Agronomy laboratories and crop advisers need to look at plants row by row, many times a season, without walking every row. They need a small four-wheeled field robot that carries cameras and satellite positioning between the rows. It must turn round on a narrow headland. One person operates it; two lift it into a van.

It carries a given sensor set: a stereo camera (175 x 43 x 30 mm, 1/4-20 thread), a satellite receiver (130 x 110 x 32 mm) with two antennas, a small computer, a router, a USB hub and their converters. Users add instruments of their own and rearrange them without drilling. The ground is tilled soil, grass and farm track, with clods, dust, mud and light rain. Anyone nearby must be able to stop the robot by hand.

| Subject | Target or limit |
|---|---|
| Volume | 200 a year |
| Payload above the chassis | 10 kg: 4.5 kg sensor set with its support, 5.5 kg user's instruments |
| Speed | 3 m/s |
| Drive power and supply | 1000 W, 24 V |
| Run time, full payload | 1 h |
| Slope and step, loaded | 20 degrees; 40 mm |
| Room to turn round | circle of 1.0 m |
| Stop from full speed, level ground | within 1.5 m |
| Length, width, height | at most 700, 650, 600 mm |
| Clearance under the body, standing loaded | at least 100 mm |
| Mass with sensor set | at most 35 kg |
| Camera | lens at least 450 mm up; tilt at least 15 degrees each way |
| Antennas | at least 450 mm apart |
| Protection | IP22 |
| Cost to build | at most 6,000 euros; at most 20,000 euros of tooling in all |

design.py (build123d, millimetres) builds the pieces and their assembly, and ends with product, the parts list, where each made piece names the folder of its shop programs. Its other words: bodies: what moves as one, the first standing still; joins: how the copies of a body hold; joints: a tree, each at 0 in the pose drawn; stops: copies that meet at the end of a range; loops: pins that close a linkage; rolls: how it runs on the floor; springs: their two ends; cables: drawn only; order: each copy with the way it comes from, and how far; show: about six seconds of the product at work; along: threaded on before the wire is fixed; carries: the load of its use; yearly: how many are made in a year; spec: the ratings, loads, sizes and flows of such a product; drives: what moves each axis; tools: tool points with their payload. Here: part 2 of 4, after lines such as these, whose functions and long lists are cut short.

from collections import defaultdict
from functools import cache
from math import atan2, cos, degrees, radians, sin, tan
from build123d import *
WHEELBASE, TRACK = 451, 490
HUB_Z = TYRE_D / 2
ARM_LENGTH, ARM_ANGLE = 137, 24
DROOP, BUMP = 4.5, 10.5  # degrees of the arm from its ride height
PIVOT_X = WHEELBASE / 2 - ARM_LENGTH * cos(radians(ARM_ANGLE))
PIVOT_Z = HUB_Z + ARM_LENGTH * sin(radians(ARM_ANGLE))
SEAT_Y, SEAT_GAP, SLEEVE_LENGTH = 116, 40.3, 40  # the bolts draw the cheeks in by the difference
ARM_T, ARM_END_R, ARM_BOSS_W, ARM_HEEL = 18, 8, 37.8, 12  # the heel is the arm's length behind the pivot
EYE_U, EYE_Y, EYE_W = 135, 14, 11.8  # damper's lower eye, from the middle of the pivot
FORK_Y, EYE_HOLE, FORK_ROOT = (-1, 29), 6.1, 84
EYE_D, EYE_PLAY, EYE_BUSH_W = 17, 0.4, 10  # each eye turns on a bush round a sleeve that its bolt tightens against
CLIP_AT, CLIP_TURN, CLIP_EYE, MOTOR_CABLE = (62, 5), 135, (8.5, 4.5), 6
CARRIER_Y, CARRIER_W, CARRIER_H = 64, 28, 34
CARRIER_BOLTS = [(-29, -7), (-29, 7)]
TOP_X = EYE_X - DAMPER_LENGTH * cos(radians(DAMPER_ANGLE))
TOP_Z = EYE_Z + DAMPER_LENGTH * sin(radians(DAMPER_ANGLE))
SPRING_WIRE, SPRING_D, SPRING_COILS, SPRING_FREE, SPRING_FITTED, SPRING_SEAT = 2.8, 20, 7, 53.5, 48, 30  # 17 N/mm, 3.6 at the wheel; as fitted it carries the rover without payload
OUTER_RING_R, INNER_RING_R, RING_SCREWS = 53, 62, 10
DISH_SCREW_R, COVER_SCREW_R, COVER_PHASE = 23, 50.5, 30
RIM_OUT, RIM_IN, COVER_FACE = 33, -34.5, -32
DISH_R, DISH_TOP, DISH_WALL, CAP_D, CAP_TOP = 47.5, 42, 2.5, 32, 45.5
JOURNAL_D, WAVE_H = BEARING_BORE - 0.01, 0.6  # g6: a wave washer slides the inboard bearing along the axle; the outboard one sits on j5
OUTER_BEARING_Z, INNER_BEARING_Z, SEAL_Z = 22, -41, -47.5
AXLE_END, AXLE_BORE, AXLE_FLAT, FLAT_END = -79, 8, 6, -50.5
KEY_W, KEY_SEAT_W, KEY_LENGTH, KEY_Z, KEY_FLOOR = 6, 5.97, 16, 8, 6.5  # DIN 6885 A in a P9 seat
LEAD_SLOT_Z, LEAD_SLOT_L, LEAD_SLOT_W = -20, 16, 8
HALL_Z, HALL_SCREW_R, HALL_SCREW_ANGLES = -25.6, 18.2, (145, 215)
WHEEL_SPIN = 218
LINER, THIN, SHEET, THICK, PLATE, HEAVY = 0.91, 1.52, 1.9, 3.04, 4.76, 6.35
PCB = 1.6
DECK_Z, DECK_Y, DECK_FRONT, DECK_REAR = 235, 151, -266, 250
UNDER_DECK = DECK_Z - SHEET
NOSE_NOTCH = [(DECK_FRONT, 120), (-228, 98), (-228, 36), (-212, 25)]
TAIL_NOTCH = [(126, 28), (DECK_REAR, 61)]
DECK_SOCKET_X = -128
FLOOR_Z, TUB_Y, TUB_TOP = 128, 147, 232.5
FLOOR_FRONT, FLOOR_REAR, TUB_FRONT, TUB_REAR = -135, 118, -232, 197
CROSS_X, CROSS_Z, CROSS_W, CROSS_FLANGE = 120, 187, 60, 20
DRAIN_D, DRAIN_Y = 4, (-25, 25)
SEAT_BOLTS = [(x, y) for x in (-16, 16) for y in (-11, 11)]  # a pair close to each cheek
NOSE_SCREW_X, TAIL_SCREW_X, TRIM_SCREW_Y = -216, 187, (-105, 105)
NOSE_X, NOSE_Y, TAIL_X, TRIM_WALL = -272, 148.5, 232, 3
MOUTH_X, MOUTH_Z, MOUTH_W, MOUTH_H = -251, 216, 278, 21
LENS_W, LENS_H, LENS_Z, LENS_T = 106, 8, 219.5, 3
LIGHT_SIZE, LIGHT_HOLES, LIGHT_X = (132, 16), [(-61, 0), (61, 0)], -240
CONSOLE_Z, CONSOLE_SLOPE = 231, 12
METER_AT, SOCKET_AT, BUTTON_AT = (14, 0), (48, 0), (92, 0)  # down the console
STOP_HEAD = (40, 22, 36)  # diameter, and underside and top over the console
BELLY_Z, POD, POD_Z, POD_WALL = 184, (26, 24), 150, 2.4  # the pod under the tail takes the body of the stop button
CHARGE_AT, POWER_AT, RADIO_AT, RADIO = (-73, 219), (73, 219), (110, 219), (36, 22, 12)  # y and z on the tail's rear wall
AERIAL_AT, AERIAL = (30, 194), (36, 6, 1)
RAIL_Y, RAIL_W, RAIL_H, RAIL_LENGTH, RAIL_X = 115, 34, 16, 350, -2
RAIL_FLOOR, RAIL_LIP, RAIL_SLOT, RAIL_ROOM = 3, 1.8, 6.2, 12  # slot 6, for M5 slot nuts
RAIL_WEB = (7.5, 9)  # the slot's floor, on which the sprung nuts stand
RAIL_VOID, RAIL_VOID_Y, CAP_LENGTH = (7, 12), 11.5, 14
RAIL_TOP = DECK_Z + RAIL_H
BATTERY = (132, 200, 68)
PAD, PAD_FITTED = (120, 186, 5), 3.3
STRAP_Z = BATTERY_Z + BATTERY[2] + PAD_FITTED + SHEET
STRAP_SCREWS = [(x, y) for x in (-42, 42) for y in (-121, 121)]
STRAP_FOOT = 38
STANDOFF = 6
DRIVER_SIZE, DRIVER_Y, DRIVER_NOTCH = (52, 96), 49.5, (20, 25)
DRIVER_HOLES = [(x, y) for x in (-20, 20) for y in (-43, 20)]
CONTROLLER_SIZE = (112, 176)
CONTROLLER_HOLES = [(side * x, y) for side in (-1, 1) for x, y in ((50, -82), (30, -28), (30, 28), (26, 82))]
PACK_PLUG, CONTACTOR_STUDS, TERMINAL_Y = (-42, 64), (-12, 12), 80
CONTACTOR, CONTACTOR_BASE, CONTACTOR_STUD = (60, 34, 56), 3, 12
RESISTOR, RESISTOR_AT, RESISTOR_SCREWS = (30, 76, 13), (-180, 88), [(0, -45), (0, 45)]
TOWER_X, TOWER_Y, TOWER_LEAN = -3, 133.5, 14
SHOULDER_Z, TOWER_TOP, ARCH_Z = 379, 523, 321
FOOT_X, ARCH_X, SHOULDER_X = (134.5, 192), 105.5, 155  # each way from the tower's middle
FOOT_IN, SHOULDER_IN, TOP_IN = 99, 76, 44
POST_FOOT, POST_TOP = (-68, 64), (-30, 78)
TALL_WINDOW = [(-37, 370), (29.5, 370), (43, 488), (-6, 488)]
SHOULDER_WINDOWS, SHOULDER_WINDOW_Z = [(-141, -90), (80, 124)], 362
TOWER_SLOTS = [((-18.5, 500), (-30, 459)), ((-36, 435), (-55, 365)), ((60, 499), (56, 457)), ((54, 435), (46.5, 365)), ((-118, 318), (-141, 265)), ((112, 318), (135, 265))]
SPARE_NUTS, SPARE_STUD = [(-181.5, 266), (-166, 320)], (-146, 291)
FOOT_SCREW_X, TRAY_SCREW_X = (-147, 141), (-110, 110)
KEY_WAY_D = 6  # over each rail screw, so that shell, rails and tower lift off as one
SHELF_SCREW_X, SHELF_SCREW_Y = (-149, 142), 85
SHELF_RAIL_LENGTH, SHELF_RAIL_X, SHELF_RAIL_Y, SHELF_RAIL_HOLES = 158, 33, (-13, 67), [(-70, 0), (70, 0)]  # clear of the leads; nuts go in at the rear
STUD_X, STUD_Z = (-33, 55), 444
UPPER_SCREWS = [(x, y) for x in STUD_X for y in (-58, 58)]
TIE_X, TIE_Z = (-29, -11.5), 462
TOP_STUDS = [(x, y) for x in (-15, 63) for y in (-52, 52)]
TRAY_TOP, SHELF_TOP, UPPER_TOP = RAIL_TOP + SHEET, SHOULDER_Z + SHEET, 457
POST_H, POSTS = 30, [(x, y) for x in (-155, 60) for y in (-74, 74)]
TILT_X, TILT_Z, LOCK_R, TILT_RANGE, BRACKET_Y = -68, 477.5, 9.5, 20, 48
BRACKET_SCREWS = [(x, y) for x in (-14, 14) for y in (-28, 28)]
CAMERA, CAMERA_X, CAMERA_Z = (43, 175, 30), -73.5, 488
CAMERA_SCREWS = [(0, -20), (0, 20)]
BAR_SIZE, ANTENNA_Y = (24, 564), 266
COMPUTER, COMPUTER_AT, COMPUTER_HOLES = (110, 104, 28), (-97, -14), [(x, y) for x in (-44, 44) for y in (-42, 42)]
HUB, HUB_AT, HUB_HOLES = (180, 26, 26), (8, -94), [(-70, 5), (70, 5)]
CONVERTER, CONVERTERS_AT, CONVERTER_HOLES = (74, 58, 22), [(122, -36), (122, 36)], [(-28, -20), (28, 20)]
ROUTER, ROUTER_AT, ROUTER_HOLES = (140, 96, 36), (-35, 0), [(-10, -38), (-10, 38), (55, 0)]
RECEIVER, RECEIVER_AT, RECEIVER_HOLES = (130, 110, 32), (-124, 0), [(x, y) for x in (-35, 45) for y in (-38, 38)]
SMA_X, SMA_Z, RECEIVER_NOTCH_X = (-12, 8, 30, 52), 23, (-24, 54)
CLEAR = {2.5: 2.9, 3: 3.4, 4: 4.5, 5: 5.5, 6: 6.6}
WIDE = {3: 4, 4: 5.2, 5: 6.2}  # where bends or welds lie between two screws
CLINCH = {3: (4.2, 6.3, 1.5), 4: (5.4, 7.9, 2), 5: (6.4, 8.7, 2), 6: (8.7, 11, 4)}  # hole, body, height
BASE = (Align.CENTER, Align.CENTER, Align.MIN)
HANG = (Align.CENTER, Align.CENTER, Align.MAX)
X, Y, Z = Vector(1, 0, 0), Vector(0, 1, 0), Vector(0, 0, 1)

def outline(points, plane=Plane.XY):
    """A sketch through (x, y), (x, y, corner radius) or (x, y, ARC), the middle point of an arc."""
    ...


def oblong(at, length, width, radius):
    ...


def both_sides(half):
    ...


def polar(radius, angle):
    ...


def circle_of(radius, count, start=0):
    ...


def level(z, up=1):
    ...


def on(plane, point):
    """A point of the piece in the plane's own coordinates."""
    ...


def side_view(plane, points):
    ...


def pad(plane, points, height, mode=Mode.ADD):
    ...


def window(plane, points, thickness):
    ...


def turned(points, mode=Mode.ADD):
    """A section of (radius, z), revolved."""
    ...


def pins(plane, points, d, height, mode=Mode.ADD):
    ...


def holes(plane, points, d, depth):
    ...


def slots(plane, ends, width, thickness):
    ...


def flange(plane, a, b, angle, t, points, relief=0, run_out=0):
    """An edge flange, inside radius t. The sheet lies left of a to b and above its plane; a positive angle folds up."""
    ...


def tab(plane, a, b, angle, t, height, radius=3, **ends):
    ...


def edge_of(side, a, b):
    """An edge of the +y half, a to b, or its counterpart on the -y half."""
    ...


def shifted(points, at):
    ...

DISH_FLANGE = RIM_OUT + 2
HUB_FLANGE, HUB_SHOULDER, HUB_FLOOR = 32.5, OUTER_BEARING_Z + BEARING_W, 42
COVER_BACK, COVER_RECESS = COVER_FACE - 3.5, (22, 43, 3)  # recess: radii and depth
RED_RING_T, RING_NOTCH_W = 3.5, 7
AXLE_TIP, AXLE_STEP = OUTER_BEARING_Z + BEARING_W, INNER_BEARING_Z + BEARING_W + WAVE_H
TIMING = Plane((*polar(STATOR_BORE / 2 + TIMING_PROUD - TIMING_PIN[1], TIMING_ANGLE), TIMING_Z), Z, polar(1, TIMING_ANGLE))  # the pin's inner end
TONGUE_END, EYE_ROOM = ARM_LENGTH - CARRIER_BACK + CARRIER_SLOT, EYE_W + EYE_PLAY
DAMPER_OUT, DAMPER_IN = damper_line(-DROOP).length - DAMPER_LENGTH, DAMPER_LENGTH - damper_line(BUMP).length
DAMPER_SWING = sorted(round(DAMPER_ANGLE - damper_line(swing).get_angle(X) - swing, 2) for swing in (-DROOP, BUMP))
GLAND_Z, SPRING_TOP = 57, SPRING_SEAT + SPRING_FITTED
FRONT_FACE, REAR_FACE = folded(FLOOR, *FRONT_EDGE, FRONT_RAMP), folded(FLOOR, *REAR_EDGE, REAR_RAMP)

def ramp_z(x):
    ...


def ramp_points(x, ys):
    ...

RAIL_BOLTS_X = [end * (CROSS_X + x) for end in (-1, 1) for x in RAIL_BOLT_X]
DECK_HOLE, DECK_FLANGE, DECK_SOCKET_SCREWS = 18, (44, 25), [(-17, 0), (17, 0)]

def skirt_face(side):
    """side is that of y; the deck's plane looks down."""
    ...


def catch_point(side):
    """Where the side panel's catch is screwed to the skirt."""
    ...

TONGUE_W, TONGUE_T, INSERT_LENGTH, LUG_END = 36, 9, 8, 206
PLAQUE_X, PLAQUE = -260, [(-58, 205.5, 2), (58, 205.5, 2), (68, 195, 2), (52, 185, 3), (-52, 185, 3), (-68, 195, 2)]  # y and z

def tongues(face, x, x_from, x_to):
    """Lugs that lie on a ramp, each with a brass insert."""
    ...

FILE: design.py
@cache
def make_nose():
    back, top, w = TUB_FRONT - 0.3, UNDER_DECK, TRIM_WALL
    front = lambda x: Plane((x, 0, 0), Y, X)
    with BuildPart() as nose:
        profile = [(back, top), (NOSE_X, top), (NOSE_X, 227, 4), (-257, 201, 4), (-238, ramp_z(back)), (back, ramp_z(back))]
        pad(Plane.XZ.offset(-NOSE_Y), profile, 2 * NOSE_Y)
        pad(level(170), both_sides([(NOSE_X, NOSE_Y, 5), (back, NOSE_Y)]), 70, Mode.INTERSECT)
        # The mouth's lower lip has a flat land, and under it stands the name plaque with its raised rim
        pad(front(NOSE_X), oblong((0, 203), MOUTH_W - 14, 8, 0), 13.6, Mode.SUBTRACT)
        pad(front(PLAQUE_X), PLAQUE, 17)
        pad(front(PLAQUE_X), [(y * 0.94, 195.5 + (z - 195.5) * 0.72, r) for y, z, r in PLAQUE], 0.8, Mode.SUBTRACT)
        pad(Plane.XZ.offset(w - NOSE_Y), [(back, top - w), (MOUTH_X + w, top - w), (MOUTH_X + w, 198), (-236, ramp_z(back) + 4), (back, ramp_z(back) + 4)], 2 * (NOSE_Y - w), Mode.SUBTRACT)
        pad(front(NOSE_X - 1), oblong((0, MOUTH_Z), MOUTH_W, MOUTH_H, 9), MOUTH_X - NOSE_X + 1, Mode.SUBTRACT)
        # The top rises flush into the notch of the deck
        notch = [(x - 0.6, y - 0.5) for x, y in NOSE_NOTCH]
        pad(level(top - w), both_sides([(back - 2, 104), (-223, 104), (-223, 40), (-207, 29)]), w)
        pad(level(top), both_sides([(NOSE_X, NOSE_Y, 4.5), (notch[0][0], NOSE_Y), *notch]), SHEET)
        # Light
        pad(front(MOUTH_X), oblong((0, LENS_Z), LENS_W - 4, LENS_H - 2, 2), w, Mode.SUBTRACT)
        pins(front(MOUTH_X + w), shifted(LIGHT_HOLES, (0, LENS_Z)), 7, LIGHT_X - MOUTH_X - w)
        holes(front(LIGHT_X), shifted(LIGHT_HOLES, (0, LENS_Z)), 2.3, -9)
        # A gusset at 45 degrees braces each lug
        tip = FRONT_FACE.from_local_coords((*ramp_points(NOSE_SCREW_X + 7, [0])[0], THIN + TONGUE_T))
        for y in TRIM_SCREW_Y:
            pad(Plane.XZ.offset(-y - TONGUE_W / 2), [(tip.X, tip.Z), (MOUTH_X + w, tip.Z + tip.X - MOUTH_X - w), (MOUTH_X + w, 198), (-236, ramp_z(back) + 4)], TONGUE_W)
        tongues(FRONT_FACE, NOSE_SCREW_X, NOSE_SCREW_X + 7, -237)
    return nose.part


@cache
def make_lens():
    with BuildPart() as lens:
        with BuildSketch():
            RectangleRounded(LENS_W + 2, LENS_H + 4, 2)
        extrude(amount=LENS_T)
    return lens.part


CONSOLE = Plane((TAIL_NOTCH[0][0], 0, CONSOLE_Z), (cos(radians(CONSOLE_SLOPE)), 0, -sin(radians(CONSOLE_SLOPE))), (sin(radians(CONSOLE_SLOPE)), 0, cos(radians(CONSOLE_SLOPE))))
REAR_WALL = Plane((TAIL_X, 0, 0), Y, X)
METER, METER_DEPTH, SOCKET_D, SOCKET_DEPTH, BUTTON_D, BUTTON_DEPTH, NECK = (19, 42), 12, 16, 16, 19, 32, 8
POD_X, GASKET, GASKET_FITTED = TUB_REAR + 0.3 + POD[0] / 2, 1, 0.7


@cache
def make_tail():
    front, top, w, low = TUB_REAR + 0.3, UNDER_DECK, TRIM_WALL, ramp_z(TUB_REAR)
    (x0, y0), (x1, y1) = TAIL_NOTCH
    notch = lambda x, more: (x, y0 + (y1 - y0) * (x - x0) / (x1 - x0) + more)
    across = lambda x: Plane((x, 0, 0), Y, X)
    with BuildPart() as tail:
        pad(across(front), [(-TUB_Y, top), (-TUB_Y, low), (-100, low), (-50, BELLY_Z), (50, BELLY_Z), (100, low), (TUB_Y, low), (TUB_Y, top)], TAIL_X - front)
        pad(level(180), both_sides([(front, TUB_Y), (TAIL_X, 134, 6)]), 60, Mode.INTERSECT)
        with BuildPart(mode=Mode.PRIVATE) as room:
            pad(across(front), [(-TUB_Y, top), (-TUB_Y, low + w), (TUB_Y, low + w), (TUB_Y, top)], TAIL_X - front)
            pad(across(front + w), [(-99, low + w), (-49, BELLY_Z + w), (49, BELLY_Z + w), (99, low + w)], TAIL_X - front)
            pad(level(180), both_sides([(front, TUB_Y - w), (TAIL_X - w, 132, 4)]), 60, Mode.INTERSECT)
            # A solid wedge carries each lug into the floor, the side and the rear wall
            heel, crest = (REAR_FACE.from_local_coords((*ramp_points(LUG_END, [0])[0], THIN + up)) for up in (0, TONGUE_T))
            for side in (1, -1):
                wedge = [(front, BELLY_Z), (TAIL_X, BELLY_Z), (TAIL_X, low + 2 * w), (heel.X + 12, low + 2 * w), (heel.X, crest.Z), (front, crest.Z)]
                pad(Plane.XZ.offset(-side * (TRIM_SCREW_Y[1] - TONGUE_W / 2)), wedge, -side * TUB_Y / 2, Mode.SUBTRACT)
        add(room.part, mode=Mode.SUBTRACT)
        pad(level(POD_Z), oblong((POD_X, 0), *POD, 4), BELLY_Z - POD_Z)
        pad(level(POD_Z + POD_WALL), oblong((POD_X, 0), POD[0] - 2 * POD_WALL, POD[1] - 2 * POD_WALL, 1.6), BELLY_Z + w - POD_Z - POD_WALL, Mode.SUBTRACT)
        holes(level(POD_Z), [(POD_X, 0)], DRAIN_D, POD_WALL)
        # The console is sunk into the notch of the deck
        for more, end, depth, mode in ((w, TAIL_X, w, Mode.ADD), (0, TAIL_X + 1, 0, Mode.SUBTRACT)):
            with BuildPart(mode=Mode.PRIVATE) as trough:
                pad(level(190), both_sides([notch(x0 - more, more), notch(end, more)]), top - 190)
                split(bisect_by=CONSOLE.offset(-depth))
            add(trough.part, mode=mode)
        window(CONSOLE.offset(-w), oblong(METER_AT, *METER, 0), w)
        for face, socket, button in ((CONSOLE, SOCKET_AT, BUTTON_AT), (REAR_WALL, CHARGE_AT, POWER_AT)):
            holes(face, [socket], SOCKET_D + 0.5, -w)
            holes(face, [button], BUTTON_D + 0.5, -w)
        tongues(REAR_FACE, TAIL_SCREW_X, TAIL_SCREW_X - 5, LUG_END)
    return tail.part


def rail_section():
    w, slot, room, lip = RAIL_W / 2, RAIL_SLOT / 2, RAIL_ROOM / 2, RAIL_H - RAIL_LIP
    half = [(w, 0), (w, RAIL_H - 1), (w - 1, RAIL_H), (slot, RAIL_H), (slot, lip), (room, lip), (room, RAIL_WEB[1])]
    voids = [oblong((y, RAIL_H / 2), *RAIL_VOID, 0) for y in (-RAIL_VOID_Y, RAIL_VOID_Y)] + [oblong((0, (RAIL_FLOOR + RAIL_WEB[0]) / 2), RAIL_ROOM, RAIL_WEB[0] - RAIL_FLOOR, 0)]
    return half + [(-y, z) for y, z in reversed(half)], [[p[:2] for p in void] for void in voids]


RAIL_HOLES, RAIL_HEAD_D = [(x - RAIL_X, 0) for x in RAIL_BOLTS_X], 10


def cut_rail(length, screws):
    outside, voids = rail_section()
    end = Plane.YZ.offset(-length / 2)
    with BuildPart() as rail:
        pad(end, outside, length)
        for void in voids:
            window(end, void, length)
        holes(Plane.XY, screws, WIDE[5], RAIL_FLOOR)
        holes(level(RAIL_FLOOR), screws, RAIL_HEAD_D, RAIL_H)
    return rail.part


@cache
def make_rail():
    return cut_rail(RAIL_LENGTH, RAIL_HOLES)


@cache
def make_shelf_rail():
    return cut_rail(SHELF_RAIL_LENGTH, SHELF_RAIL_HOLES)


@cache
def make_rail_cap():
    with BuildPart() as cap:
        loft([outline(both_sides([(0, 19.5), (CAP_LENGTH, 18.5, 3)])), outline(both_sides([(0, 17), (CAP_LENGTH - 5, 15.5, 3)]), level(RAIL_H - 0.3))])
        holes(level(RAIL_WEB[1]), [(0, 0)], RAIL_SLOT + 2, RAIL_H)
        for y in (-RAIL_VOID_Y, RAIL_VOID_Y):
            pad(Plane.YZ.offset(-10), oblong((y, RAIL_H / 2), RAIL_VOID[0] - 0.5, RAIL_VOID[1] - 0.5, 1.5), 10)
    return cap.part


# ---------------------------------------------------------------- Inside the tub
@cache
def make_strap():
    top, leg_x = level(STRAP_Z, -1), 50
    x, y, drop = BATTERY[0] / 2 + SHEET + 0.4, BATTERY[1] / 2 + SHEET + 0.4, STRAP_Z - FLOOR_Z - THIN - SHEET
    with BuildPart() as strap:
        pad(top, both_sides([(-x, 20), (-60, 20), (-60, y - 10, 3), (-leg_x, y - 10), (-leg_x, y), (leg_x, y), (leg_x, y - 10), (60, y - 10, 3), (60, 20), (x, 20)]), SHEET)
        for side in (1, -1):
            leg = tab(top, *edge_of(side, (leg_x, y), (-leg_x, y)), 90, SHEET, drop, 0)
            foot = tab(leg, (2 * leg_x, drop), (0, drop), -90, SHEET, STRAP_FOOT)
            window(leg, oblong((leg_x, drop / 2), 70, 40, 8), SHEET)
            holes(foot, [on(foot, (*p, FLOOR_Z)) for p in STRAP_SCREWS if p[1] * side < 0], WIDE[4], SHEET)
            tab(top, (side * x, -side * 20), (side * x, side * 20), 90, SHEET, 18)
        holes(level(STRAP_Z), CONTROLLER_HOLES, 4.2, -SHEET)
    return strap.part


@cache
def make_block(length, width, height, radius=3):
    with BuildPart() as block:
        with BuildSketch():
            RectangleRounded(length, width, radius)
        extrude(amount=height)
    return block.part


def make_battery_pad():
    return make_block(*PAD, 6)


def board(size, points):
    with BuildPart() as piece:
        add(make_block(*size, PCB, 2))
        holes(Plane.XY, points, 3.2, PCB)
    return piece.part


@cache
def make_driver_board():
    """The motor cable rises through its notch."""
    with BuildPart() as driver:
        add(board(DRIVER_SIZE, DRIVER_HOLES))
        window(Plane.XY, oblong((0, DRIVER_SIZE[1] / 2), DRIVER_NOTCH[0], 2 * DRIVER_NOTCH[1], 3), PCB)
    return driver.part


@cache
def make_controller_board():
    return board(CONTROLLER_SIZE, CONTROLLER_HOLES)


@cache
def make_light_board():
    return board(LIGHT_SIZE, LIGHT_HOLES)


CONTACTOR_Y, CONTACTOR_Z = STRAP_SCREWS[-1][1], FLOOR_Z + THIN + SHEET
CONTACTOR_SCREWS = [(x, 0) for x, y in STRAP_SCREWS if y > 0]


@cache
def make_contactor():
    """It stands beside the pack, on a foot of the strap and under that foot's screws."""
    with BuildPart() as contactor:
        add(make_block(*CONTACTOR, 5))
        add(make_block(2 * CONTACTOR_SCREWS[1][0] + 12, 24, CONTACTOR_BASE, 5))
        holes(Plane.XY, CONTACTOR_SCREWS, CLEAR[4], CONTACTOR_BASE)
        pins(level(CONTACTOR[2]), [(x, 0) for x in CONTACTOR_STUDS], 6, CONTACTOR_STUD)
    return contactor.part


@cache
def make_resistor():
    with BuildPart() as resistor:
        add(make_block(*RESISTOR, 1))
        add(make_block(RESISTOR[0], 2 * RESISTOR_SCREWS[1][1] + 10, 1.5, 1))
        holes(Plane.XY, RESISTOR_SCREWS, CLEAR[3], 1.5)
    return resistor.part


@cache
def make_grommet(hole, bore):
    r, inside = hole / 2, bore / 2
    with BuildPart() as grommet:
        turned([(inside, -1.5), (r + 1.2, -1.5), (r + 1.2, 0), (r, 0), (r, SHEET), (r + 1.2, SHEET), (r + 1.2, SHEET + 1.5), (inside, SHEET + 1.5)])
    return grommet.part


@cache
def make_meter():
    """A sprung barb at each end catches under the console."""
    end, catch = METER[1] / 2 - 0.25, -TRIM_WALL - GASKET_FITTED - 0.05
    with BuildPart() as meter:
        add(make_block(METER[0] + 3, METER[1] + 3, 1.5, 1))
        Box(METER[0] - 0.5, 2 * end, METER_DEPTH, align=HANG)
        for side in (1, -1):
            pad(Plane.YZ.offset(-4), oblong((side * end, -5.5), 5, 11, 0), 8, Mode.SUBTRACT)
            pad(Plane.YZ.offset(-3), [(side * (end + y), z) for y, z in ((-0.8, -11), (0, -11), (0.95, catch), (0.15, catch))], 6)
    return meter.part


@cache
def make_panel_part(d, head, depth):
    """A socket or button with a threaded neck."""
    r = d / 2
    with BuildPart() as part:
        turned([(0, -depth), (r - 1.5, -depth), (r - 1.5, -NECK), (r, -NECK), (r, 0), (r + 1.8, 0), (r + 1.8, 1.5), (r - 1, 2), (r - 1, head, 1), (0, head)])
    return part.part


@cache
def make_stop_button():
    """Its mushroom head stands above the deck, though the console is sunk."""
    r, low, high = STOP_HEAD[0] / 2, *STOP_HEAD[1:]
    with BuildPart() as button:
        add(make_panel_part(BUTTON_D, low + 2, BUTTON_DEPTH))
        turned([(0, low), (r - 2, low), (r, low + 2), (r, high - 6), (r - 5, high - 1.5), (0, high)])
    return button.part


@cache
def make_meter_gasket():
    with BuildPart() as gasket:
        add(make_block(METER[0] + 3, METER[1] + 3, GASKET, 1))
        window(Plane.XY, oblong((0, 0), *METER, 0), GASKET)
    return gasket.part


@cache
def make_socket_gasket():
    with BuildPart() as gasket:
        add(make_block(*DECK_FLANGE, GASKET))
        holes(Plane.XY, [(0, 0)], DECK_HOLE, GASKET)
        holes(Plane.XY, DECK_SOCKET_SCREWS, CLEAR[3], GASKET)
    return gasket.part


@cache
def make_deck_socket():
    with BuildPart() as socket:
        add(make_block(*DECK_FLANGE, 2))
        pins(Plane.XY, [(0, 0)], DECK_HOLE - 0.4, -14)
        pins(level(2), [(0, 0)], 18, 9)
        holes(Plane.XY, DECK_SOCKET_SCREWS, CLEAR[3], 2)
    return socket.part


# ---------------------------------------------------------------- Tower
LEAN = radians(TOWER_LEAN)
WALL = Plane((0, -TOWER_Y, RAIL_TOP), -X, (0, cos(LEAN), -sin(LEAN)))  # outer face of the left side


def wall_y(z):
    return TOWER_Y - (z - RAIL_TOP) * tan(LEAN)


@cache
def make_left_side():
    mid, tall = TOWER_X, lambda z: side_view(WALL, [(0, z)])[0][1]
    half = lambda s: [(mid + s * ARCH_X, ARCH_Z, 4), (mid + s * FOOT_X[0], RAIL_TOP + 6), (mid + s * FOOT_X[0], RAIL_TOP), (mid + s * FOOT_X[1], RAIL_TOP), (mid + s * FOOT_X[1], RAIL_TOP + 6),
                      (mid + s * SHOULDER_X, SHOULDER_Z - 4), (mid + s * SHOULDER_X, SHOULDER_Z), (POST_FOOT[s > 0] + s * 3, SHOULDER_Z), (POST_FOOT[s > 0] + s * 3, SHOULDER_Z - 6, 1),
                      (POST_FOOT[s > 0], SHOULDER_Z - 6, 1), (POST_TOP[s > 0], TOWER_TOP - 4), (POST_TOP[s > 0], TOWER_TOP)]
    with BuildPart() as side:
        pad(WALL, side_view(WALL, half(1) + half(-1)[::-1]), SHEET)
        for s, foot_x, shelf_x, (x0, x1) in zip((-1, 1), FOOT_SCREW_X, SHELF_SCREW_X, SHOULDER_WINDOWS):
            a, b = sorted(side_view(WALL, [(mid + s * x, RAIL_TOP) for x in FOOT_X]))
            foot = tab(WALL, a, b, 90 + TOWER_LEAN, SHEET, TOWER_Y - FOOT_IN, 6)
            holes(foot, [on(foot, (foot_x, -RAIL_Y, RAIL_TOP))], CLEAR[5], SHEET)
            holes(foot, [on(foot, (s * max(RAIL_BOLTS_X), -RAIL_Y, RAIL_TOP))], KEY_WAY_D, SHEET)
            a, b = sorted(side_view(WALL, [(mid + s * SHOULDER_X, SHOULDER_Z), (POST_FOOT[s > 0] + s * 3, SHOULDER_Z)]), reverse=True)
            shoulder = tab(WALL, a, b, 90 - TOWER_LEAN, SHEET, wall_y(SHOULDER_Z) - SHOULDER_IN, 4)
            holes(shoulder, [on(shoulder, (shelf_x, -SHELF_SCREW_Y, SHOULDER_Z))], CLINCH[4][0], SHEET)
            # The hand hole runs through the bend
            pad(WALL.offset(-1), side_view(WALL, [(x0, SHOULDER_WINDOW_Z, 4), (x1, SHOULDER_WINDOW_Z, 4), (x1, SHOULDER_Z - 1), (x0, SHOULDER_Z - 1)]), SHEET + 2, Mode.SUBTRACT)
            pad(shoulder.offset(-1), [on(shoulder, (x, y - wall_y(SHOULDER_Z), SHOULDER_Z)) for x, y in ((x0, -2), (x1, -2), (x1, 5), (x0, 5))], 6, Mode.SUBTRACT)
        top = tab(WALL, (-POST_TOP[0], tall(TOWER_TOP)), (-POST_TOP[1], tall(TOWER_TOP)), 90 - TOWER_LEAN, SHEET, wall_y(TOWER_TOP) - TOP_IN)
        holes(top, [on(top, (x, y, TOWER_TOP)) for x, y in TOP_STUDS if y < 0], CLEAR[3], SHEET)
        window(WALL, side_view(WALL, [(*p, 4) for p in TALL_WINDOW]), SHEET)
        slots(WALL, [side_view(WALL, ends) for ends in TOWER_SLOTS], 2, SHEET)
        holes(WALL, side_view(WALL, SPARE_NUTS), CLINCH[3][0], SHEET)
        holes(WALL, side_view(WALL, [SPARE_STUD]), 3, SHEET)
        holes(WALL, side_view(WALL, [(x, STUD_Z) for x in STUD_X]), 4, SHEET)
    return side.part


@cache
def make_right_side():
    with BuildPart() as side:
        add(make_left_side())
        mirror(about=Plane.XZ, mode=Mode.REPLACE)
    return side.part


@cache
def make_top_plate():
    with BuildPart() as plate:
        pad(Plane.XY, both_sides([(x, 65, 2) for x in POST_TOP]), SHEET)
        holes(Plane.XY, TOP_STUDS, 3, SHEET)
    return plate.part


TRAY_UNITS = shifted(COMPUTER_HOLES, COMPUTER_AT) + shifted(HUB_HOLES, HUB_AT) + [p for at in CONVERTERS_AT for p in shifted(CONVERTER_HOLES, at)]
TRAY_SCREWS = [(x, y) for x in TRAY_SCREW_X for y in (-RAIL_Y, RAIL_Y)]
TRAY_HOLE = (35, 20)


@cache
def make_tray():
    with BuildPart() as tray:
        inner, wing = FOOT_IN - 2, FOOT_X[0] - 3
        pad(Plane.XY, both_sides([(-182, inner, 5), (TOWER_X - wing, inner, 3), (TOWER_X - wing, 129, 3), (TOWER_X + wing, 129, 3), (TOWER_X + wing, inner, 3), (162, inner, 5)]), SHEET)
        holes(Plane.XY, TRAY_SCREWS, CLEAR[5], SHEET)
        holes(Plane.XY, [(x, y) for x in RAIL_BOLTS_X if abs(x) < wing for y in (-RAIL_Y, RAIL_Y)], KEY_WAY_D, SHEET)
        holes(Plane.XY, TRAY_UNITS + POSTS, CLEAR[3], SHEET)
        holes(Plane.XY, [TRAY_HOLE], 14, SHEET)
    return tray.part


@cache
def make_router_plate():
    with BuildPart() as plate:
        pad(Plane.XY, both_sides([(-162, 98, 5), (68, 98, 5)]), SHEET)
        holes(Plane.XY, POSTS + shifted(ROUTER_HOLES, ROUTER_AT), CLEAR[3], SHEET)
    return plate.part


SHELF_RAIL_SCREWS = [p for y in SHELF_RAIL_Y for p in shifted(SHELF_RAIL_HOLES, (SHELF_RAIL_X, y))]


@cache
def make_shelf():
    with BuildPart() as shelf:
        pad(Plane.XY, both_sides([(-192, 35, 6), (-158, 62, 10), (-158, 93, 4), (154, 93, 4)]), SHEET)
        holes(Plane.XY, [(x, y) for x in SHELF_SCREW_X for y in (-SHELF_SCREW_Y, SHELF_SCREW_Y)], CLEAR[4], SHEET)
        holes(Plane.XY, shifted(RECEIVER_HOLES, RECEIVER_AT), CLEAR[3], SHEET)
        window(Plane.XY, oblong((60, 0), 70, 60, 10), SHEET)  # for leads
        holes(Plane.XY, SHELF_RAIL_SCREWS, CLINCH[5][0], SHEET)
    return shelf.part


@cache
def make_upper_shelf():
    top, y, half = level(UPPER_TOP, -1), wall_y(UPPER_TOP) - SHEET / cos(LEAN), 11
    with BuildPart() as shelf:
        ears = [p for x in STUD_X for p in ((x - half, y - 6), (x - half, y), (x + half, y), (x + half, y - 6))]
        pad(top, both_sides([(-92, 54, 5), (-62, y - 6), *ears[:-1], (STUD_X[1] + half, y - 6)]), SHEET)
        for side in (1, -1):
            for x in STUD_X:
                ear = tab(top, *edge_of(side, (x + half, y), (x - half, y)), 90 - TOWER_LEAN, SHEET, 21, 5)
                holes(ear, [on(ear, (x, -side * wall_y(STUD_Z), STUD_Z))], CLEAR[4], SHEET)
        holes(top, shifted(BRACKET_SCREWS, (TILT_X, 0)), CLINCH[4][0], SHEET)
        holes(top, UPPER_SCREWS, CLINCH[3][0], SHEET)
    return shelf.part


@cache
def make_camera_bracket():
    rise, half = TILT_Z - UPPER_TOP, 22
    with BuildPart() as bracket:
        pad(Plane.XY, oblong((0, 0), 2 * half, 2 * BRACKET_Y, 0), SHEET)
        holes(Plane.XY, BRACKET_SCREWS, CLEAR[4], SHEET)
        for side in (1, -1):
            cheek = flange(Plane.XY, *edge_of(side, (half, BRACKET_Y), (-half, BRACKET_Y)), 90, SHEET, [(0, 0), (2 * half, 0), (2 * half, 5), (half + 5, rise + 6, 4), (half - 5, rise + 6, 4), (0, 5)])
            holes(cheek, [(half, rise)], 4.2, SHEET)
            with BuildSketch(cheek):
                SlotArc(Edge.make_circle(LOCK_R, Plane((half, rise, 0)), -90 - TILT_RANGE, -90 + TILT_RANGE), 4.2)
            extrude(amount=SHEET, mode=Mode.SUBTRACT)
    return bracket.part


CRADLE_Y = BRACKET_Y - SHEET


@cache
def make_camera_cradle():
    rise, half = CAMERA_Z - TILT_Z, 14
    top, low = level(rise, -1), rise + LOCK_R + 7
    with BuildPart() as cradle:
        pad(top, oblong((0, 0), 2 * half, 2 * CRADLE_Y, 0), SHEET)
        holes(top, [(CAMERA_X - TILT_X, 0)], 6.6, SHEET)  # 1/4-20 tripod screw
        holes(top, shifted(CAMERA_SCREWS, (CAMERA_X - TILT_X, 0)), CLEAR[3], SHEET)
        for side in (1, -1):
            cheek = flange(top, *edge_of(side, (half, CRADLE_Y), (-half, CRADLE_Y)), 90, SHEET, [(0, 0), (2 * half, 0), (2 * half, 6), (half + 5, low, 5), (half - 5, low, 5), (0, 6)])
            holes(cheek, [(half, rise), (half, rise + LOCK_R)], CLINCH[4][0], SHEET)
    return cradle.part


@cache
def make_antenna_bar():
    with BuildPart() as bar:
        add(make_block(*BAR_SIZE, HEAVY, 6))
        holes(Plane.XY, [(0, -SHELF_SCREW_Y), (0, SHELF_SCREW_Y)], 5, HEAVY)
        holes(Plane.XY, [(0, -ANTENNA_Y), (0, ANTENNA_Y)], 6.6, HEAVY)  # SMA bulkhead
    return bar.part


# ---------------------------------------------------------------- Bought units of the tower
UNIT_THREAD = 6
USB_PORT, USB_DEPTH, USB_PITCH, USB_PLUG = (13, 6), 7, 22, (15, 8, 12)


def case(size, radius, points):
    add(make_block(*size, radius))
    holes(Plane.XY, points, 3, UNIT_THREAD)


@cache
def make_camera():
    depth, width, height = CAMERA
    front = Plane((-depth / 2, 0, height / 2), Y, X)
    with BuildPart() as camera:
        pad(front, oblong((0, 0), width, height, 13), depth)
        chamfer(camera.faces().sort_by(Axis.X)[0].edges(), 1.2)
        holes(front, [(-60, 0), (60, 0)], 23, 1.5)
        holes(front, [(-60, 0), (60, 0)], 14, 3)
        holes(Plane.XY, [(0, 0)], 6.35, 7)
        holes(Plane.XY, CAMERA_SCREWS, 3, UNIT_THREAD)
    return camera.part


@cache
def make_computer():
    with BuildPart() as computer:
        case(COMPUTER, 5, COMPUTER_HOLES)
        with Locations(Plane.YZ.offset(-COMPUTER[0] / 2) * Pos(17, 14)), GridLocations(4.5, 1, 13, 1):
            Box(2.2, 18, 4, mode=Mode.SUBTRACT)
    return computer.part


@cache
def make_usb_hub():
    with BuildPart() as hub:
        case(HUB, 2, HUB_HOLES)
        with Locations(Plane.XZ.offset(HUB[1] / 2) * Pos(0, 13)):
            Box(HUB[0] - 14, 20, 1.6, mode=Mode.SUBTRACT)
            with GridLocations(USB_PITCH, 1, 7, 1):
                Box(*USB_PORT, 2 * USB_DEPTH, mode=Mode.SUBTRACT)
    return hub.part


@cache
def make_usb_plug():
    with BuildPart() as plug:
        add(make_block(*USB_PLUG, 2))
        Box(USB_PORT[0], USB_PORT[1] + 0.06, USB_DEPTH, align=HANG)  # gripped by the springs of its socket
    return plug.part


@cache
def make_converter():
    with BuildPart() as converter:
        case(CONVERTER, 2, CONVERTER_HOLES)
        with Locations((0, 0, CONVERTER[2])), GridLocations(1, 7, 1, 7):
            Box(CONVERTER[0], 3.5, 8, mode=Mode.SUBTRACT)
    return converter.part


PORTS_AT, PORTS = (-5, 25), (48, 16)


@cache
def make_router():
    with BuildPart() as router:
        case(ROUTER, 8, ROUTER_HOLES)
        pad(Plane.YZ.offset(-ROUTER[0] / 2), oblong(PORTS_AT, *PORTS, 0), 14, Mode.SUBTRACT)
    return router.part


@cache
def make_ports():
    with BuildPart() as ports:
        Box(*PORTS, 14, align=BASE)
        with GridLocations(15, 1, 3, 1):
            Box(11.8, 10.5, 24, mode=Mode.SUBTRACT)
    return ports.part


SCREEN = (46, 20)
M12_AT = (-22, 16)


@cache
def make_receiver():
    length, width, height = RECEIVER
    with BuildPart() as receiver:
        pad(Plane.XY, both_sides([(-length / 2, width / 2, 28), (length / 2, width / 2, 4)]), height)
        chamfer(receiver.faces().sort_by(Axis.Z)[-1].edges(), 1)
        holes(Plane.XY, RECEIVER_HOLES, 3, UNIT_THREAD)
        pad(Plane.YZ.offset(-length / 2), oblong((0, height / 2), *SCREEN, 4), 3, Mode.SUBTRACT)
        with Locations(*[(x, side * width / 2, 6) for x in RECEIVER_NOTCH_X for side in (-1, 1)]):
            Box(12, 10, 6, mode=Mode.SUBTRACT)
    return receiver.part


@cache
def make_sma():
    with BuildPart() as sma:
        with BuildSketch():
            RegularPolygon(4, 6, major_radius=False)
        extrude(amount=7)
        pins(level(7), [(0, 0)], 6.35, 6)
    return sma.part


SMA_REACH, SMA_PLUG = 8, 15  # a plug's mouth over the foot of its socket, and its length


def sma_nut():
    hexagon(Plane.XY, 8, 8)
    holes(Plane.XY, [(0, 0)], 6.35, 5)


@cache
def make_sma_plug():
    with BuildPart() as plug:
        sma_nut()
        pins(level(8), [(0, 0)], 4.5, SMA_PLUG - 8)
    return plug.part


@cache
def make_whip_elbow():
    with BuildPart() as elbow:
        sma_nut()
        with Locations((0, 0, 8)):
            Box(8, 8, 8, align=BASE)
    return elbow.part


@cache
def make_whip():
    with BuildPart() as whip:
        turned([(0, 4), (4.6, 4, 1), (4.6, 25), (4.2, 75, 3), (0, 75)])
    return whip.part


@cache
def make_cable_tie():
    """Round the strip of the post between its slot and the window; z runs into the wall."""
    across = Plane.XZ.offset(-1.25)
    length = TIE_X[1] - TIE_X[0]
    with BuildPart() as tie:
        pad(across, oblong((length / 2, SHEET / 2), length + 1, SHEET + 2, 1.2), 2.5)
        window(across, oblong((length / 2, SHEET / 2), length - 1, SHEET, 0), 2.5)
        with Locations((length - 3, 0, -1)):
            Box(5, 4.5, 3, align=HANG)
    return tie.part


@cache
def make_antenna():
    with BuildPart() as antenna:
        turned([(0, -14), (3.175, -14), (3.175, 0), (14, 0), (14, 18), (13.4, 19), (13, 57, 2), (0, 57)])
    return antenna.part


# ---------------------------------------------------------------- Fasteners
BUTTON = {2.5: (4.7, 1.4, 1.5), 3: (5.7, 1.65, 2), 4: (7.6, 2.2, 2.5), 5: (9.5, 2.75, 3), 6: (10.5, 3.3, 4), 6.35: (11, 3.4, 4), 8: (14, 4.4, 5)}
SOCKET_HEAD = {3: (5.5, 3, 2.5), 4: (7, 4, 3), 5: (8.5, 5, 4), 6: (10, 6, 5)}
LOCK_NUT = {3: (5.5, 2.4, 3.9), 4: (7, 3.2, 5), 6: (10, 5.2, 7), 8: (13, 6.8, 9.2)}
HEX_HEAD = {5: (8, 3.5), 6: (10, 4), 8: (13, 5.3)}


def hexagon(plane, flats, height, mode=Mode.ADD):
    pad(plane, circle_of(flats / 2 / cos(radians(30)), 6), height, mode)


@cache
def make_screw(d, length, head=None):
    """ISO 7380, or ISO 4762 with its head given."""
    across, high, key = head or BUTTON[d]
    r, tip = across / 2, 0.12 * min(d, 5)
    crown = [(r, 0.9 * high), (0.9 * r, high)] if head else [(r, 0.15 * high), (0.91 * r, 0.4 * high), (0.68 * r, 0.78 * high), (0.42 * r, high)]
    with BuildPart() as screw:
        turned([(0, -length), (d / 2 - tip, -length), (d / 2, tip - length), (d / 2, 0), (r, 0), *crown, (0, high)])
        hexagon(level(0.42 * high), key, high, Mode.SUBTRACT)
    return screw.part


@cache
def make_hex_bolt(d, length):
    with BuildPart() as bolt:
        turned([(0, -length), (d / 2 - 0.6, -length), (d / 2, 0.6 - length), (d / 2, 0), (0, 0)])
        hexagon(Plane.XY, *HEX_HEAD[d])
    return bolt.part


@cache
def make_tapping_screw():
    with BuildPart() as screw:
        turned([(0, -9.5), (0.3, -9.5), (1.45, -7.2), (1.45, 0), (2.75, 0), (2.75, 1.4), (1.8, 2.4), (0, 2.4)])
    return screw.part


@cache
def make_nut(d, flats, height, collar=0):
    with BuildPart() as nut:
        hexagon(Plane.XY, flats, height)
        if collar:
            pins(Plane.XY, [(0, 0)], 0.9 * flats, collar)
        holes(Plane.XY, [(0, 0)], d, max(height, collar))
    return nut.part


@cache
def make_clinch_nut(d):
    shank, body, height = CLINCH[d]
    with BuildPart() as nut:
        turned([(d / 2, -0.9), (shank / 2, -0.9), (shank / 2, 0), (body / 2, 0), (body / 2, height), (d / 2, height)])
    return nut.part


@cache
def make_insert():
    with BuildPart() as insert:
        turned([(2, 0), (2.5, 0), (2.5, -INSERT_LENGTH), (2, -INSERT_LENGTH)])
    return insert.part


@cache
def make_slot_nut():
    """A sprung ball on the slot's floor keeps it up at the lips, and where it is pushed to."""
    with BuildPart() as nut:
        Box(14, RAIL_ROOM - 0.5, 4, align=HANG)
        Box(14, RAIL_SLOT - 0.3, 1.2, align=BASE)
        with Locations((5, 0, RAIL_WEB[1] + RAIL_LIP - RAIL_H + 1.5)):
            Sphere(1.5)
        holes(level(-4), [(0, 0)], 5, 5.2)
    return nut.part


# ================================================================ Assembly
# Every screw without a lock nut is set with medium threadlocker, but for the camera's tilt screws and those in the plastic nose and tail.
# Tightening: pivot bolts 20 N m, damper and eye bolts 9 N m, the screws of the clamp plates 4 N m, crosswise.
# "press" also stands for self-clinching nuts, studs and standoffs, whose undercut the sheet flows into, and for knurled inserts that are melted in
# "glue" also stands for self-adhesive pads and for the silicone that keeps the rail caps in
places, bodies, joins, order = defaultdict(list), defaultdict(list), [], []


def at(point, z=Z, x=None):
    """A place with its z axis, and its x axis if that matters."""
    z = Vector(z).normalized()
    return Plane(Vector(point), Vector(x) if x else (X if abs(z.X) < 0.9 else Y).cross(z).cross(z) * -1, z).location


def spots(frame, points, z=0, flip=False):
    return [frame * Pos(*p, z) * Rot(180 * flip, 0, 0) for p in points]


def axis_of(place):
    return Plane(place).z_dir


def xyz(v):
    return [round(c, 4) for c in Vector(v)]


def fit(steps, piece, where, body="chassis", way=1, travel=30, join=None):
    """Places copies and lists their step. way: a direction, or 1 or -1 along the piece's own z."""
    where = where if isinstance(where, list) else [where]
    copies = [f"{piece}-{len(places[piece]) + k + 1}" for k in range(len(where))]
    places[piece] += where
    bodies[body] += copies
    if steps is not None:
        steps.append({"put": list(copies), "from": xyz(axis_of(where[0]) * way if way in (1, -1) else way), "travel": travel})
    if join:
        joins.extend([copy, *join] for copy in copies)
    return copies


def group(name):
    order.append({"group": name, "steps": []})
    return order[-1]["steps"]


def mount(steps, name, way, travel):
    steps.append({"put": ["@" + name], "from": xyz(way), "travel": travel})


def pair(steps, first, second):
    """The two parts of a bought unit go in together."""
    steps[-1]["put"] += second
    return first[0], second[0]


WORLD = Location()
CORNERS = {"front left": (-1, -1), "front right": (-1, 1), "rear left": (1, -1), "rear right": (1, 1)}
joints, stops, loops, springs, drives, cables, tyres = [], [], [], [], [], [], []


def corner_frames(end, side):
    """Along the arm, outward, up from the arm, and the pivot's middle."""
    a = radians(ARM_ANGLE)
    return Vector(end * cos(a), 0, -sin(a)), Y * side, Vector(end * sin(a), 0, cos(a)), Vector(end * PIVOT_X, side * SEAT_Y, PIVOT_Z)

def build_wheel(name, end, side):
    along, out = corner_frames(end, side)[:2]
    arm, wheel, centre = f"{name} arm", f"{name} wheel", Vector(end * WHEELBASE / 2, side * TRACK / 2, HUB_Z)
    fixed, turning = at(centre, out, along), at(centre, out, X) * Rot(0, 0, WHEEL_SPIN)

    def bearing(steps, z, way, housing):
        outer = fit(steps, "Bearing outer ring", fixed * Pos(0, 0, z), wheel, way, 20, (housing, "press"))
        pair(steps, outer, fit(None, "Bearing inner ring", fixed * Pos(0, 0, z), arm))

    steps = group(f"{name} stator")
    axle, = fit(steps, "Axle", fixed, arm)
    fit(steps, "Key", fixed * at((KEY_FLOOR, 0, KEY_Z), X, Z), arm, join=(axle, "press"))
    fit(steps, "Lead bush", fixed * at((4, 0, LEAD_SLOT_Z), X, Z), arm, join=(axle, "glue"))
    carrier, = fit(steps, "Stator carrier", fixed, arm, 1, 45, (axle, "press"))
    fit(steps, "Timing pin", fixed * TIMING.location, arm, join=(carrier, "press"))
    stator, = fit(steps, "Stator", fixed, arm, 1, 50, (carrier, "press"))
    posts = [polar(HALL_SCREW_R, a) for a in HALL_SCREW_ANGLES]
    fit(steps, "Board spacer", spots(fixed, posts, HALL_Z + PCB), arm, -1)
    fit(steps, "Hall board", fixed * Pos(0, 0, HALL_Z), arm, -1, 60)
    fit(steps, "Screw M3x14", spots(fixed, posts, HALL_Z, True), arm)
    fit(steps, "Encoder", fixed * Pos(0, 0, AXLE_TIP), arm, join=(axle, "glue"))
    fit(steps, "Cable seal", fixed * Pos(0, 0, AXLE_END), arm, -1, join=(axle, "press"))  # silicone fills the bore behind it, round the splice

    steps = group(f"{name} hub")
    hub, = fit(steps, "Hub", turning, wheel)
    fit(steps, "Encoder magnet", turning * Pos(0, 0, HUB_FLOOR - 3), wheel, -1, join=(hub, "glue"))
    bearing(steps, OUTER_BEARING_Z, -1, hub)
    fit(steps, "Dish", turning, wheel)
    fit(steps, "Screw M4x10", spots(turning, circle_of(DISH_SCREW_R, 3), DISH_TOP), wheel)

    steps = group(f"{name} cover")
    cover, = fit(steps, "Cover", turning, wheel)
    bearing(steps, INNER_BEARING_Z, 1, cover)
    fit(steps, "Shaft seal", turning * Pos(0, 0, SEAL_Z), wheel, -1, join=(cover, "press"))

    steps = group(f"{name} tyre")
    tyre, = fit(steps, "Tyre", turning, wheel)
    fit(steps, "Tyre insert", turning, wheel, -1, 90)

    steps = group(wheel)
    rim, = fit(steps, "Rim", turning, wheel)
    rotor, = fit(steps, "Magnet ring", turning, wheel, -1, 60, (rim, "glue"))
    mount(steps, f"{name} tyre", out, 90)
    fit(steps, "Inner bead ring", turning * Pos(0, 0, RIM_IN - SHEET), wheel, -1)
    fit(steps, "Screw M2.5x8", spots(turning, circle_of(INNER_RING_R, RING_SCREWS), RIM_IN - SHEET, True), wheel)
    mount(steps, f"{name} hub", out, 30)
    fit(steps, "Outer bead ring", turning * Pos(0, 0, DISH_FLANGE), wheel)
    fit(steps, "Screw M2.5x10", spots(turning, circle_of(OUTER_RING_R, RING_SCREWS), DISH_FLANGE + SHEET), wheel)
    mount(steps, f"{name} stator", -out, 90)
    fit(steps, "Wave washer", fixed * Pos(0, 0, AXLE_STEP - WAVE_H), arm, -1, 60)  # drawn flat at its working height
    mount(steps, f"{name} cover", -out, 60)
    inboard = turning * Pos(0, 0, COVER_BACK) * Rot(180, 0, 0) * Rot(0, 0, COVER_PHASE)
    fit(steps, "Black screw M3x10", spots(inboard, circle_of(COVER_SCREW_R, 3, 60)), wheel)
    fit(steps, "Red ring", inboard, wheel, 1, 50)
    fit(steps, "Screw M3x14", spots(inboard, circle_of(COVER_SCREW_R, 3), RED_RING_T), wheel)

    joints.append({"name": wheel, "type": "hinge", "on": arm, "moves": wheel, "at": xyz(centre), "axis": [0, -1, 0]})
    # Direct drive: 5 N m at 10.5 A, 12 N m at 25 A, 333 rpm for 3 m/s. A loaded spin on high grip takes up to 8.5 N m (18 A):
    # the driver gives that for 60 s and the peak for 5 s, then falls back to the rated current, and sooner if a thermistor says so
    drives.append({"joint": wheel, "by": [stator, rotor], "rated": 5, "peak": 12, "speed": 2000, "brake": False})
    tyres.append([wheel, tyre])


def build_corner(name, end, side):
    along, out, up, pivot = corner_frames(end, side)
    arm, tube, rod = f"{name} arm", f"{name} damper", f"{name} damper rod"
    point = lambda u, y, w=0: pivot + along * u + out * y + up * w
    eye, top = point(EYE_U, EYE_Y), Vector(end * TOP_X, side * (SEAT_Y + EYE_Y), TOP_Z)
    line = (top - eye).normalized()
    damper = at(eye, line, Y.cross(line))
    seat = Pos(end * CROSS_X, side * SEAT_Y, CROSS_Z) * Rot(0, 0, 90 - 90 * end)

    steps = group(f"{name} strut")
    body, piston = pair(steps, fit(steps, "Damper body", damper, tube), fit(None, "Damper rod", damper, rod))
    buffer, = fit(steps, "Buffer", damper * Pos(0, 0, GLAND_Z + DAMPER_IN), rod, join=(piston, "press"))
    spring, = fit(steps, "Spring", damper * Pos(0, 0, SPRING_SEAT), tube, 1, 60)
    head, = fit(steps, "Damper head", damper, rod)  # screwed on against the spring
    for centre, holder, rides in ((eye, body, tube), (top, head, rod)):
        fit(steps, "Eye bush", at(centre - out * EYE_BUSH_W / 2, out), rides, join=(holder, "press"))
    fit(steps, "Eye sleeve", at(eye - out * EYE_ROOM / 2, out), arm)
    fit(steps, "Damper spacer", at(top - out * (EYE_Y + SEAT_GAP / 2), out), way=-1)

    steps = group(f"{name} seat")
    bracket, = fit(steps, "Seat", seat)
    fit(steps, "Clinch nut M6", spots(seat, SEAT_BOLTS, -THICK, True), join=(bracket, "press"))

    steps = group(f"{name} corner")
    link, = fit(steps, "Arm", at(pivot, along.cross(out), along), arm)
    for s in (1, -1):
        fit(steps, "Pivot bush", at(point(0, s * ARM_BOSS_W / 2), out * s), arm, join=(link, "press"))
    fit(steps, "Cable clip", at(point(*CLIP_AT, ARM_T / 2), up, point(*polar(1, CLIP_TURN)) - pivot), arm)
    fit(steps, "Black screw M4x10", at(point(*CLIP_AT, ARM_T / 2 + 1.5), up), arm)
    fit(steps, "Pivot sleeve", at(point(0, -SEAT_GAP / 2), out), way=-1, travel=45)
    mount(steps, f"{name} strut", up, 40)
    fit(steps, "Eye bolt", at(point(EYE_U, FORK_Y[1]), out), arm, travel=45)
    fit(steps, "Lock nut M6", at(point(EYE_U, FORK_Y[0]), -out), arm)
    carrier = at(point(ARM_LENGTH, CARRIER_Y), up, along)
    fit(steps, "Wheel carrier", carrier, arm, along, 40)
    fit(steps, "Bolt M6x35", spots(carrier, CARRIER_BOLTS, CARRIER_H / 2), arm, travel=40)
    mount(steps, f"{name} seat", Z, 70)
    cheek = SEAT_GAP / 2 + THICK
    fit(steps, "Pivot bolt", at(point(0, cheek), out), travel=65)  # hexagon heads: on the rover, spanners reach both bolts and their nuts from below
    fit(steps, "Lock nut M8", at(point(0, -cheek), -out))
    fit(steps, "Damper bolt", at(top + out * (cheek - EYE_Y), out), travel=60)
    fit(steps, "Lock nut M6", at(top - out * (cheek + EYE_Y), -out))

    joints.append({"name": arm, "type": "hinge", "on": "chassis", "moves": arm, "at": xyz(pivot), "axis": [0, -end, 0], "range": [-DROOP, BUMP], "holds_by": "load"})
    joints.append({"name": tube, "type": "hinge", "on": arm, "moves": tube, "at": xyz(eye), "axis": [0, -end, 0], "range": DAMPER_SWING})
    joints.append({"name": rod, "type": "slide", "on": tube, "moves": rod, "at": xyz(eye + line * GLAND_Z), "axis": xyz(line), "range": [-round(DAMPER_IN, 2), round(DAMPER_OUT, 2)]})
    # The piston ends droop, on a rebound buffer inside the damper, and the buffer on the rod ends bump; the buffer's last give is left out of the range
    loops.append({"between": [rod, "chassis"], "at": xyz(top), "axis": [0, 1, 0]})
    stops.extend([{"joint": arm, "at": -DROOP, "between": [piston, body]}, {"joint": arm, "at": BUMP, "between": [buffer, body]}])
    springs.append({"copy": spring, "from": [tube, xyz(eye + line * SPRING_SEAT)], "to": [rod, xyz(eye + line * SPRING_TOP)]})
    return carrier


carriers = {}
for corner, signs in CORNERS.items():
    carriers[corner] = build_corner(corner, *signs)
    build_wheel(corner, *signs)

# ---- Strap with the controller
CONTROLLER = Pos(0, 0, STRAP_Z - SHEET + STANDOFF)
steps = group("strap")
strap, = fit(steps, "Strap", WORLD)
fit(steps, "Standoff M3x6", spots(CONTROLLER, CONTROLLER_HOLES, -STANDOFF), way=-1, join=(strap, "press"))
fit(steps, "Battery pad", Pos(0, 0, STRAP_Z - SHEET - PAD[2]), way=-1, travel=80, join=(strap, "glue"))
fit(steps, "Controller board", CONTROLLER)
fit(steps, "Screw M3x6", spots(CONTROLLER, CONTROLLER_HOLES, PCB))

# ---- Nose, tail and shell
LIGHT = at((LIGHT_X + PCB, 0, LENS_Z), -X, Y)
trim_screws = lambda face, x, z=0: spots(face.location, ramp_points(x, TRIM_SCREW_Y), z, True)
steps = group("nose")
nose, = fit(steps, "Nose", WORLD)
fit(steps, "Insert M4x8", trim_screws(FRONT_FACE, NOSE_SCREW_X, THIN), join=(nose, "press"))
fit(steps, "Lens", at((MOUTH_X + TRIM_WALL, 0, LENS_Z), X, Y), join=(nose, "glue"))
fit(steps, "Light board", LIGHT, way=-1)
fit(steps, "Tapping screw", spots(LIGHT, LIGHT_HOLES, 0, True))

steps = group("tail")
tail, = fit(steps, "Tail", WORLD)
fit(steps, "Insert M4x8", trim_screws(REAR_FACE, TAIL_SCREW_X, THIN), join=(tail, "press"))
steps.append({"put": fit(None, "Radio aerial", at((TAIL_X - TRIM_WALL, *AERIAL_AT), -X, Y), join=(tail, "glue")), "path": [[-26.5, 0, 0], [0, 0, 14.2], [-90, 0, 0]]})
STOP = CONSOLE.location * Pos(*BUTTON_AT)
behind = lambda place: place * Pos(0, 0, -TRIM_WALL) * Rot(180, 0, 30)
# The stop button's nut is slid under the console first, and the button is screwed into it
steps.append({"put": fit(None, "Panel nut M19", behind(STOP)), "path": [xyz(CONSOLE.z_dir * -2), xyz(CONSOLE.x_dir * -60)]})
fit(steps, "Stop button", STOP, travel=40)
for piece, place, nut, depth in (("Accessory socket", CONSOLE.location * Pos(*SOCKET_AT), "Panel nut M16", SOCKET_DEPTH), ("Power button", REAR_WALL.location * Pos(*POWER_AT) * Rot(0, 0, 90), "Panel nut M19", BUTTON_DEPTH),
                                 ("Charge socket", REAR_WALL.location * Pos(*CHARGE_AT), "Panel nut M16", SOCKET_DEPTH)):
    fit(steps, piece, place, travel=depth + 5)
    fit(steps, nut, behind(place), travel=depth)
fit(steps, "Meter gasket", CONSOLE.location * Pos(*METER_AT), join=(tail, "glue"))  # both gaskets are drawn at their free thickness
fit(steps, "Voltmeter", CONSOLE.location * Pos(*METER_AT, GASKET_FITTED), join=(tail, "snap"))
fit(steps, "Radio receiver", at((TAIL_X - TRIM_WALL, *RADIO_AT), -X, Y), way=Z, join=(tail, "glue"))

steps = group("shell")
shell, = fit(steps, "Shell", WORLD)
for sign in (-1, 1):
    fit(steps, "Clinch nut M3", at(catch_point(sign) + skirt_face(sign).z_dir * SHEET, skirt_face(sign).z_dir), join=(shell, "press"))
ON_DECK = Pos(DECK_SOCKET_X, 0, DECK_Z)
fit(steps, "Clinch nut M3", spots(ON_DECK, DECK_SOCKET_SCREWS, -SHEET, True), join=(shell, "press"))
fit(steps, "Socket gasket", ON_DECK, join=(shell, "glue"))
fit(steps, "Deck socket", ON_DECK * Pos(0, 0, GASKET_FITTED))
fit(steps, "Black screw M3x10", spots(ON_DECK, DECK_SOCKET_SCREWS, GASKET_FITTED + 2))

# ---- Tray with computer, router, hub and converters
TRAY, ROUTER_PLATE = Pos(0, 0, RAIL_TOP), Pos(0, 0, TRAY_TOP + POST_H)
steps = group("router")
fit(steps, "Router plate", ROUTER_PLATE)
ROUTER_PLACE = ROUTER_PLATE * Pos(*ROUTER_AT, SHEET)
pair(steps, fit(steps, "Router", ROUTER_PLACE), fit(None, "Router ports", ROUTER_PLACE * at((14 - ROUTER[0] / 2, *PORTS_AT), -X, Y)))
fit(steps, "Screw M3x6", spots(ROUTER_PLACE, ROUTER_HOLES, -SHEET, True))

steps = group("tray")
tray, = fit(steps, "Tray", TRAY)
fit(steps, "Grommet 11", TRAY * Pos(*TRAY_HOLE), join=(tray, "snap"))
fit(steps, "Computer", Pos(*COMPUTER_AT, TRAY_TOP))
hub, = fit(steps, "USB hub", Pos(*HUB_AT, TRAY_TOP))
CAMERA_PLUG, UPLINK_PLUG = (at((HUB_AT[0] + x, HUB_AT[1] - HUB[1] / 2, TRAY_TOP + HUB[2] / 2), -Y, X) for x in (0, -USB_PITCH))
fit(steps, "USB plug", [CAMERA_PLUG, UPLINK_PLUG], travel=12, join=(hub, "press"))
for piece, middle in zip(("Converter 5 V", "Converter 12 V"), CONVERTERS_AT):
    fit(steps, piece, Pos(*middle, TRAY_TOP))
fit(steps, "Post", spots(TRAY, POSTS, SHEET))
fit(steps, "Screw M3x6", spots(TRAY, TRAY_UNITS + POSTS, 0, True))
mount(steps, "router", Z, 30)
fit(steps, "Black screw M3x6", spots(ROUTER_PLATE, POSTS, SHEET))

# ---- Tower
TILT = Pos(TILT_X, 0, TILT_Z)
steps = group("camera")
cradle, = fit(steps, "Camera cradle", TILT, "camera")
for sign in (-1, 1):
    fit(steps, "Clinch nut M4", [at((TILT_X, sign * (CRADLE_Y - SHEET), z), Y * -sign) for z in (TILT_Z, TILT_Z - LOCK_R)], "camera", travel=15, join=(cradle, "press"))
CAMERA_PLACE = Pos(CAMERA_X, 0, CAMERA_Z)
fit(steps, "Camera", CAMERA_PLACE, "camera")
fit(steps, "Tripod screw", spots(CAMERA_PLACE, [(0, 0)], -SHEET, True), "camera")
fit(steps, "Black screw M3x6", spots(CAMERA_PLACE, CAMERA_SCREWS, -SHEET, True), "camera")

steps = group("upper shelf")
upper, = fit(steps, "Upper shelf", WORLD)
BRACKET = Pos(TILT_X, 0, UPPER_TOP)
fit(steps, "Clinch nut M4", spots(BRACKET, BRACKET_SCREWS, -SHEET, True), join=(upper, "press"))
fit(steps, "Clinch nut M3", spots(Pos(0, 0, UPPER_TOP), UPPER_SCREWS, -SHEET, True), join=(upper, "press"))
fit(steps, "Bolt M3x6", spots(Pos(0, 0, UPPER_TOP), UPPER_SCREWS))
bracket, = fit(steps, "Camera bracket", BRACKET)
fit(steps, "Screw M4x8", spots(BRACKET, BRACKET_SCREWS, SHEET))

wall_place = lambda sign, x, z, inward: at((x, sign * wall_y(z), z), (0, -sign * cos(LEAN), -sin(LEAN))) * Pos(0, 0, inward)
for sign, piece in ((-1, "Left side"), (1, "Right side")):
    steps = group(piece.lower())
    frame, = fit(steps, piece, WORLD)
    fit(steps, "Clinch nut M3", [wall_place(sign, x, z, SHEET) for x, z in SPARE_NUTS], travel=8, join=(frame, "press"))
    fit(steps, "Clinch nut M4", spots(Pos(0, sign * SHELF_SCREW_Y, SHOULDER_Z), [(x, 0) for x in SHELF_SCREW_X], -SHEET, True), travel=8, join=(frame, "press"))
    fit(steps, "White stud M4x10", [wall_place(sign, x, STUD_Z, 0) for x in STUD_X], way=-1, join=(frame, "press"))
    fit(steps, "White stud M3x8", wall_place(sign, *SPARE_STUD, 0), way=-1, join=(frame, "press"))
    if sign < 0:
        steps.append({"put": fit(None, "Cable tie", wall_place(sign, TIE_X[0], TIE_Z, 0), join=(frame, "tie")), "in_place": "tied"})

steps = group("top")
plate, = fit(steps, "Top plate", Pos(0, 0, TOWER_TOP))
fit(steps, "White stud M3x8", spots(Pos(0, 0, TOWER_TOP), TOP_STUDS, SHEET, True), way=-1, join=(plate, "press"))

RECEIVER_PLACE = Pos(*RECEIVER_AT, SHELF_TOP)
steps = group("shelf")
shelf, = fit(steps, "Shelf", Pos(0, 0, SHOULDER_Z))
fit(steps, "Clinch nut M5", spots(Pos(0, 0, SHOULDER_Z), SHELF_RAIL_SCREWS, 0, True), join=(shelf, "press"))
receiver, _ = pair(steps, fit(steps, "Receiver", RECEIVER_PLACE), fit(None, "Receiver screen", RECEIVER_PLACE * at((3 - RECEIVER[0] / 2, 0, RECEIVER[2] / 2), -X, Y)))
SMA = [RECEIVER_PLACE * at((x, -RECEIVER[1] / 2, SMA_Z), -Y, X) for x in SMA_X]
steps[-1]["put"] += fit(None, "Coaxial socket", [SMA[0], *SMA[2:]]) + fit(None, "Spare socket", SMA[1]) + fit(None, "Network socket", RECEIVER_PLACE * at((M12_AT[0], RECEIVER[1] / 2, M12_AT[1]), Y))
elbow = SMA[0] * Pos(0, 0, SMA_REACH)
steps[-1]["put"] += fit(None, "Whip elbow", elbow) + fit(None, "Whip aerial", Pos((elbow * Pos(0, 0, 12)).position))
fit(steps, "Coaxial plug", [place * Pos(0, 0, SMA_REACH) for place in SMA[2:]], travel=10)
fit(steps, "Screw M3x6", spots(RECEIVER_PLACE, RECEIVER_HOLES, -SHEET, True))
fit(steps, "Shelf rail", [Pos(SHELF_RAIL_X, y, SHELF_TOP) for y in SHELF_RAIL_Y])
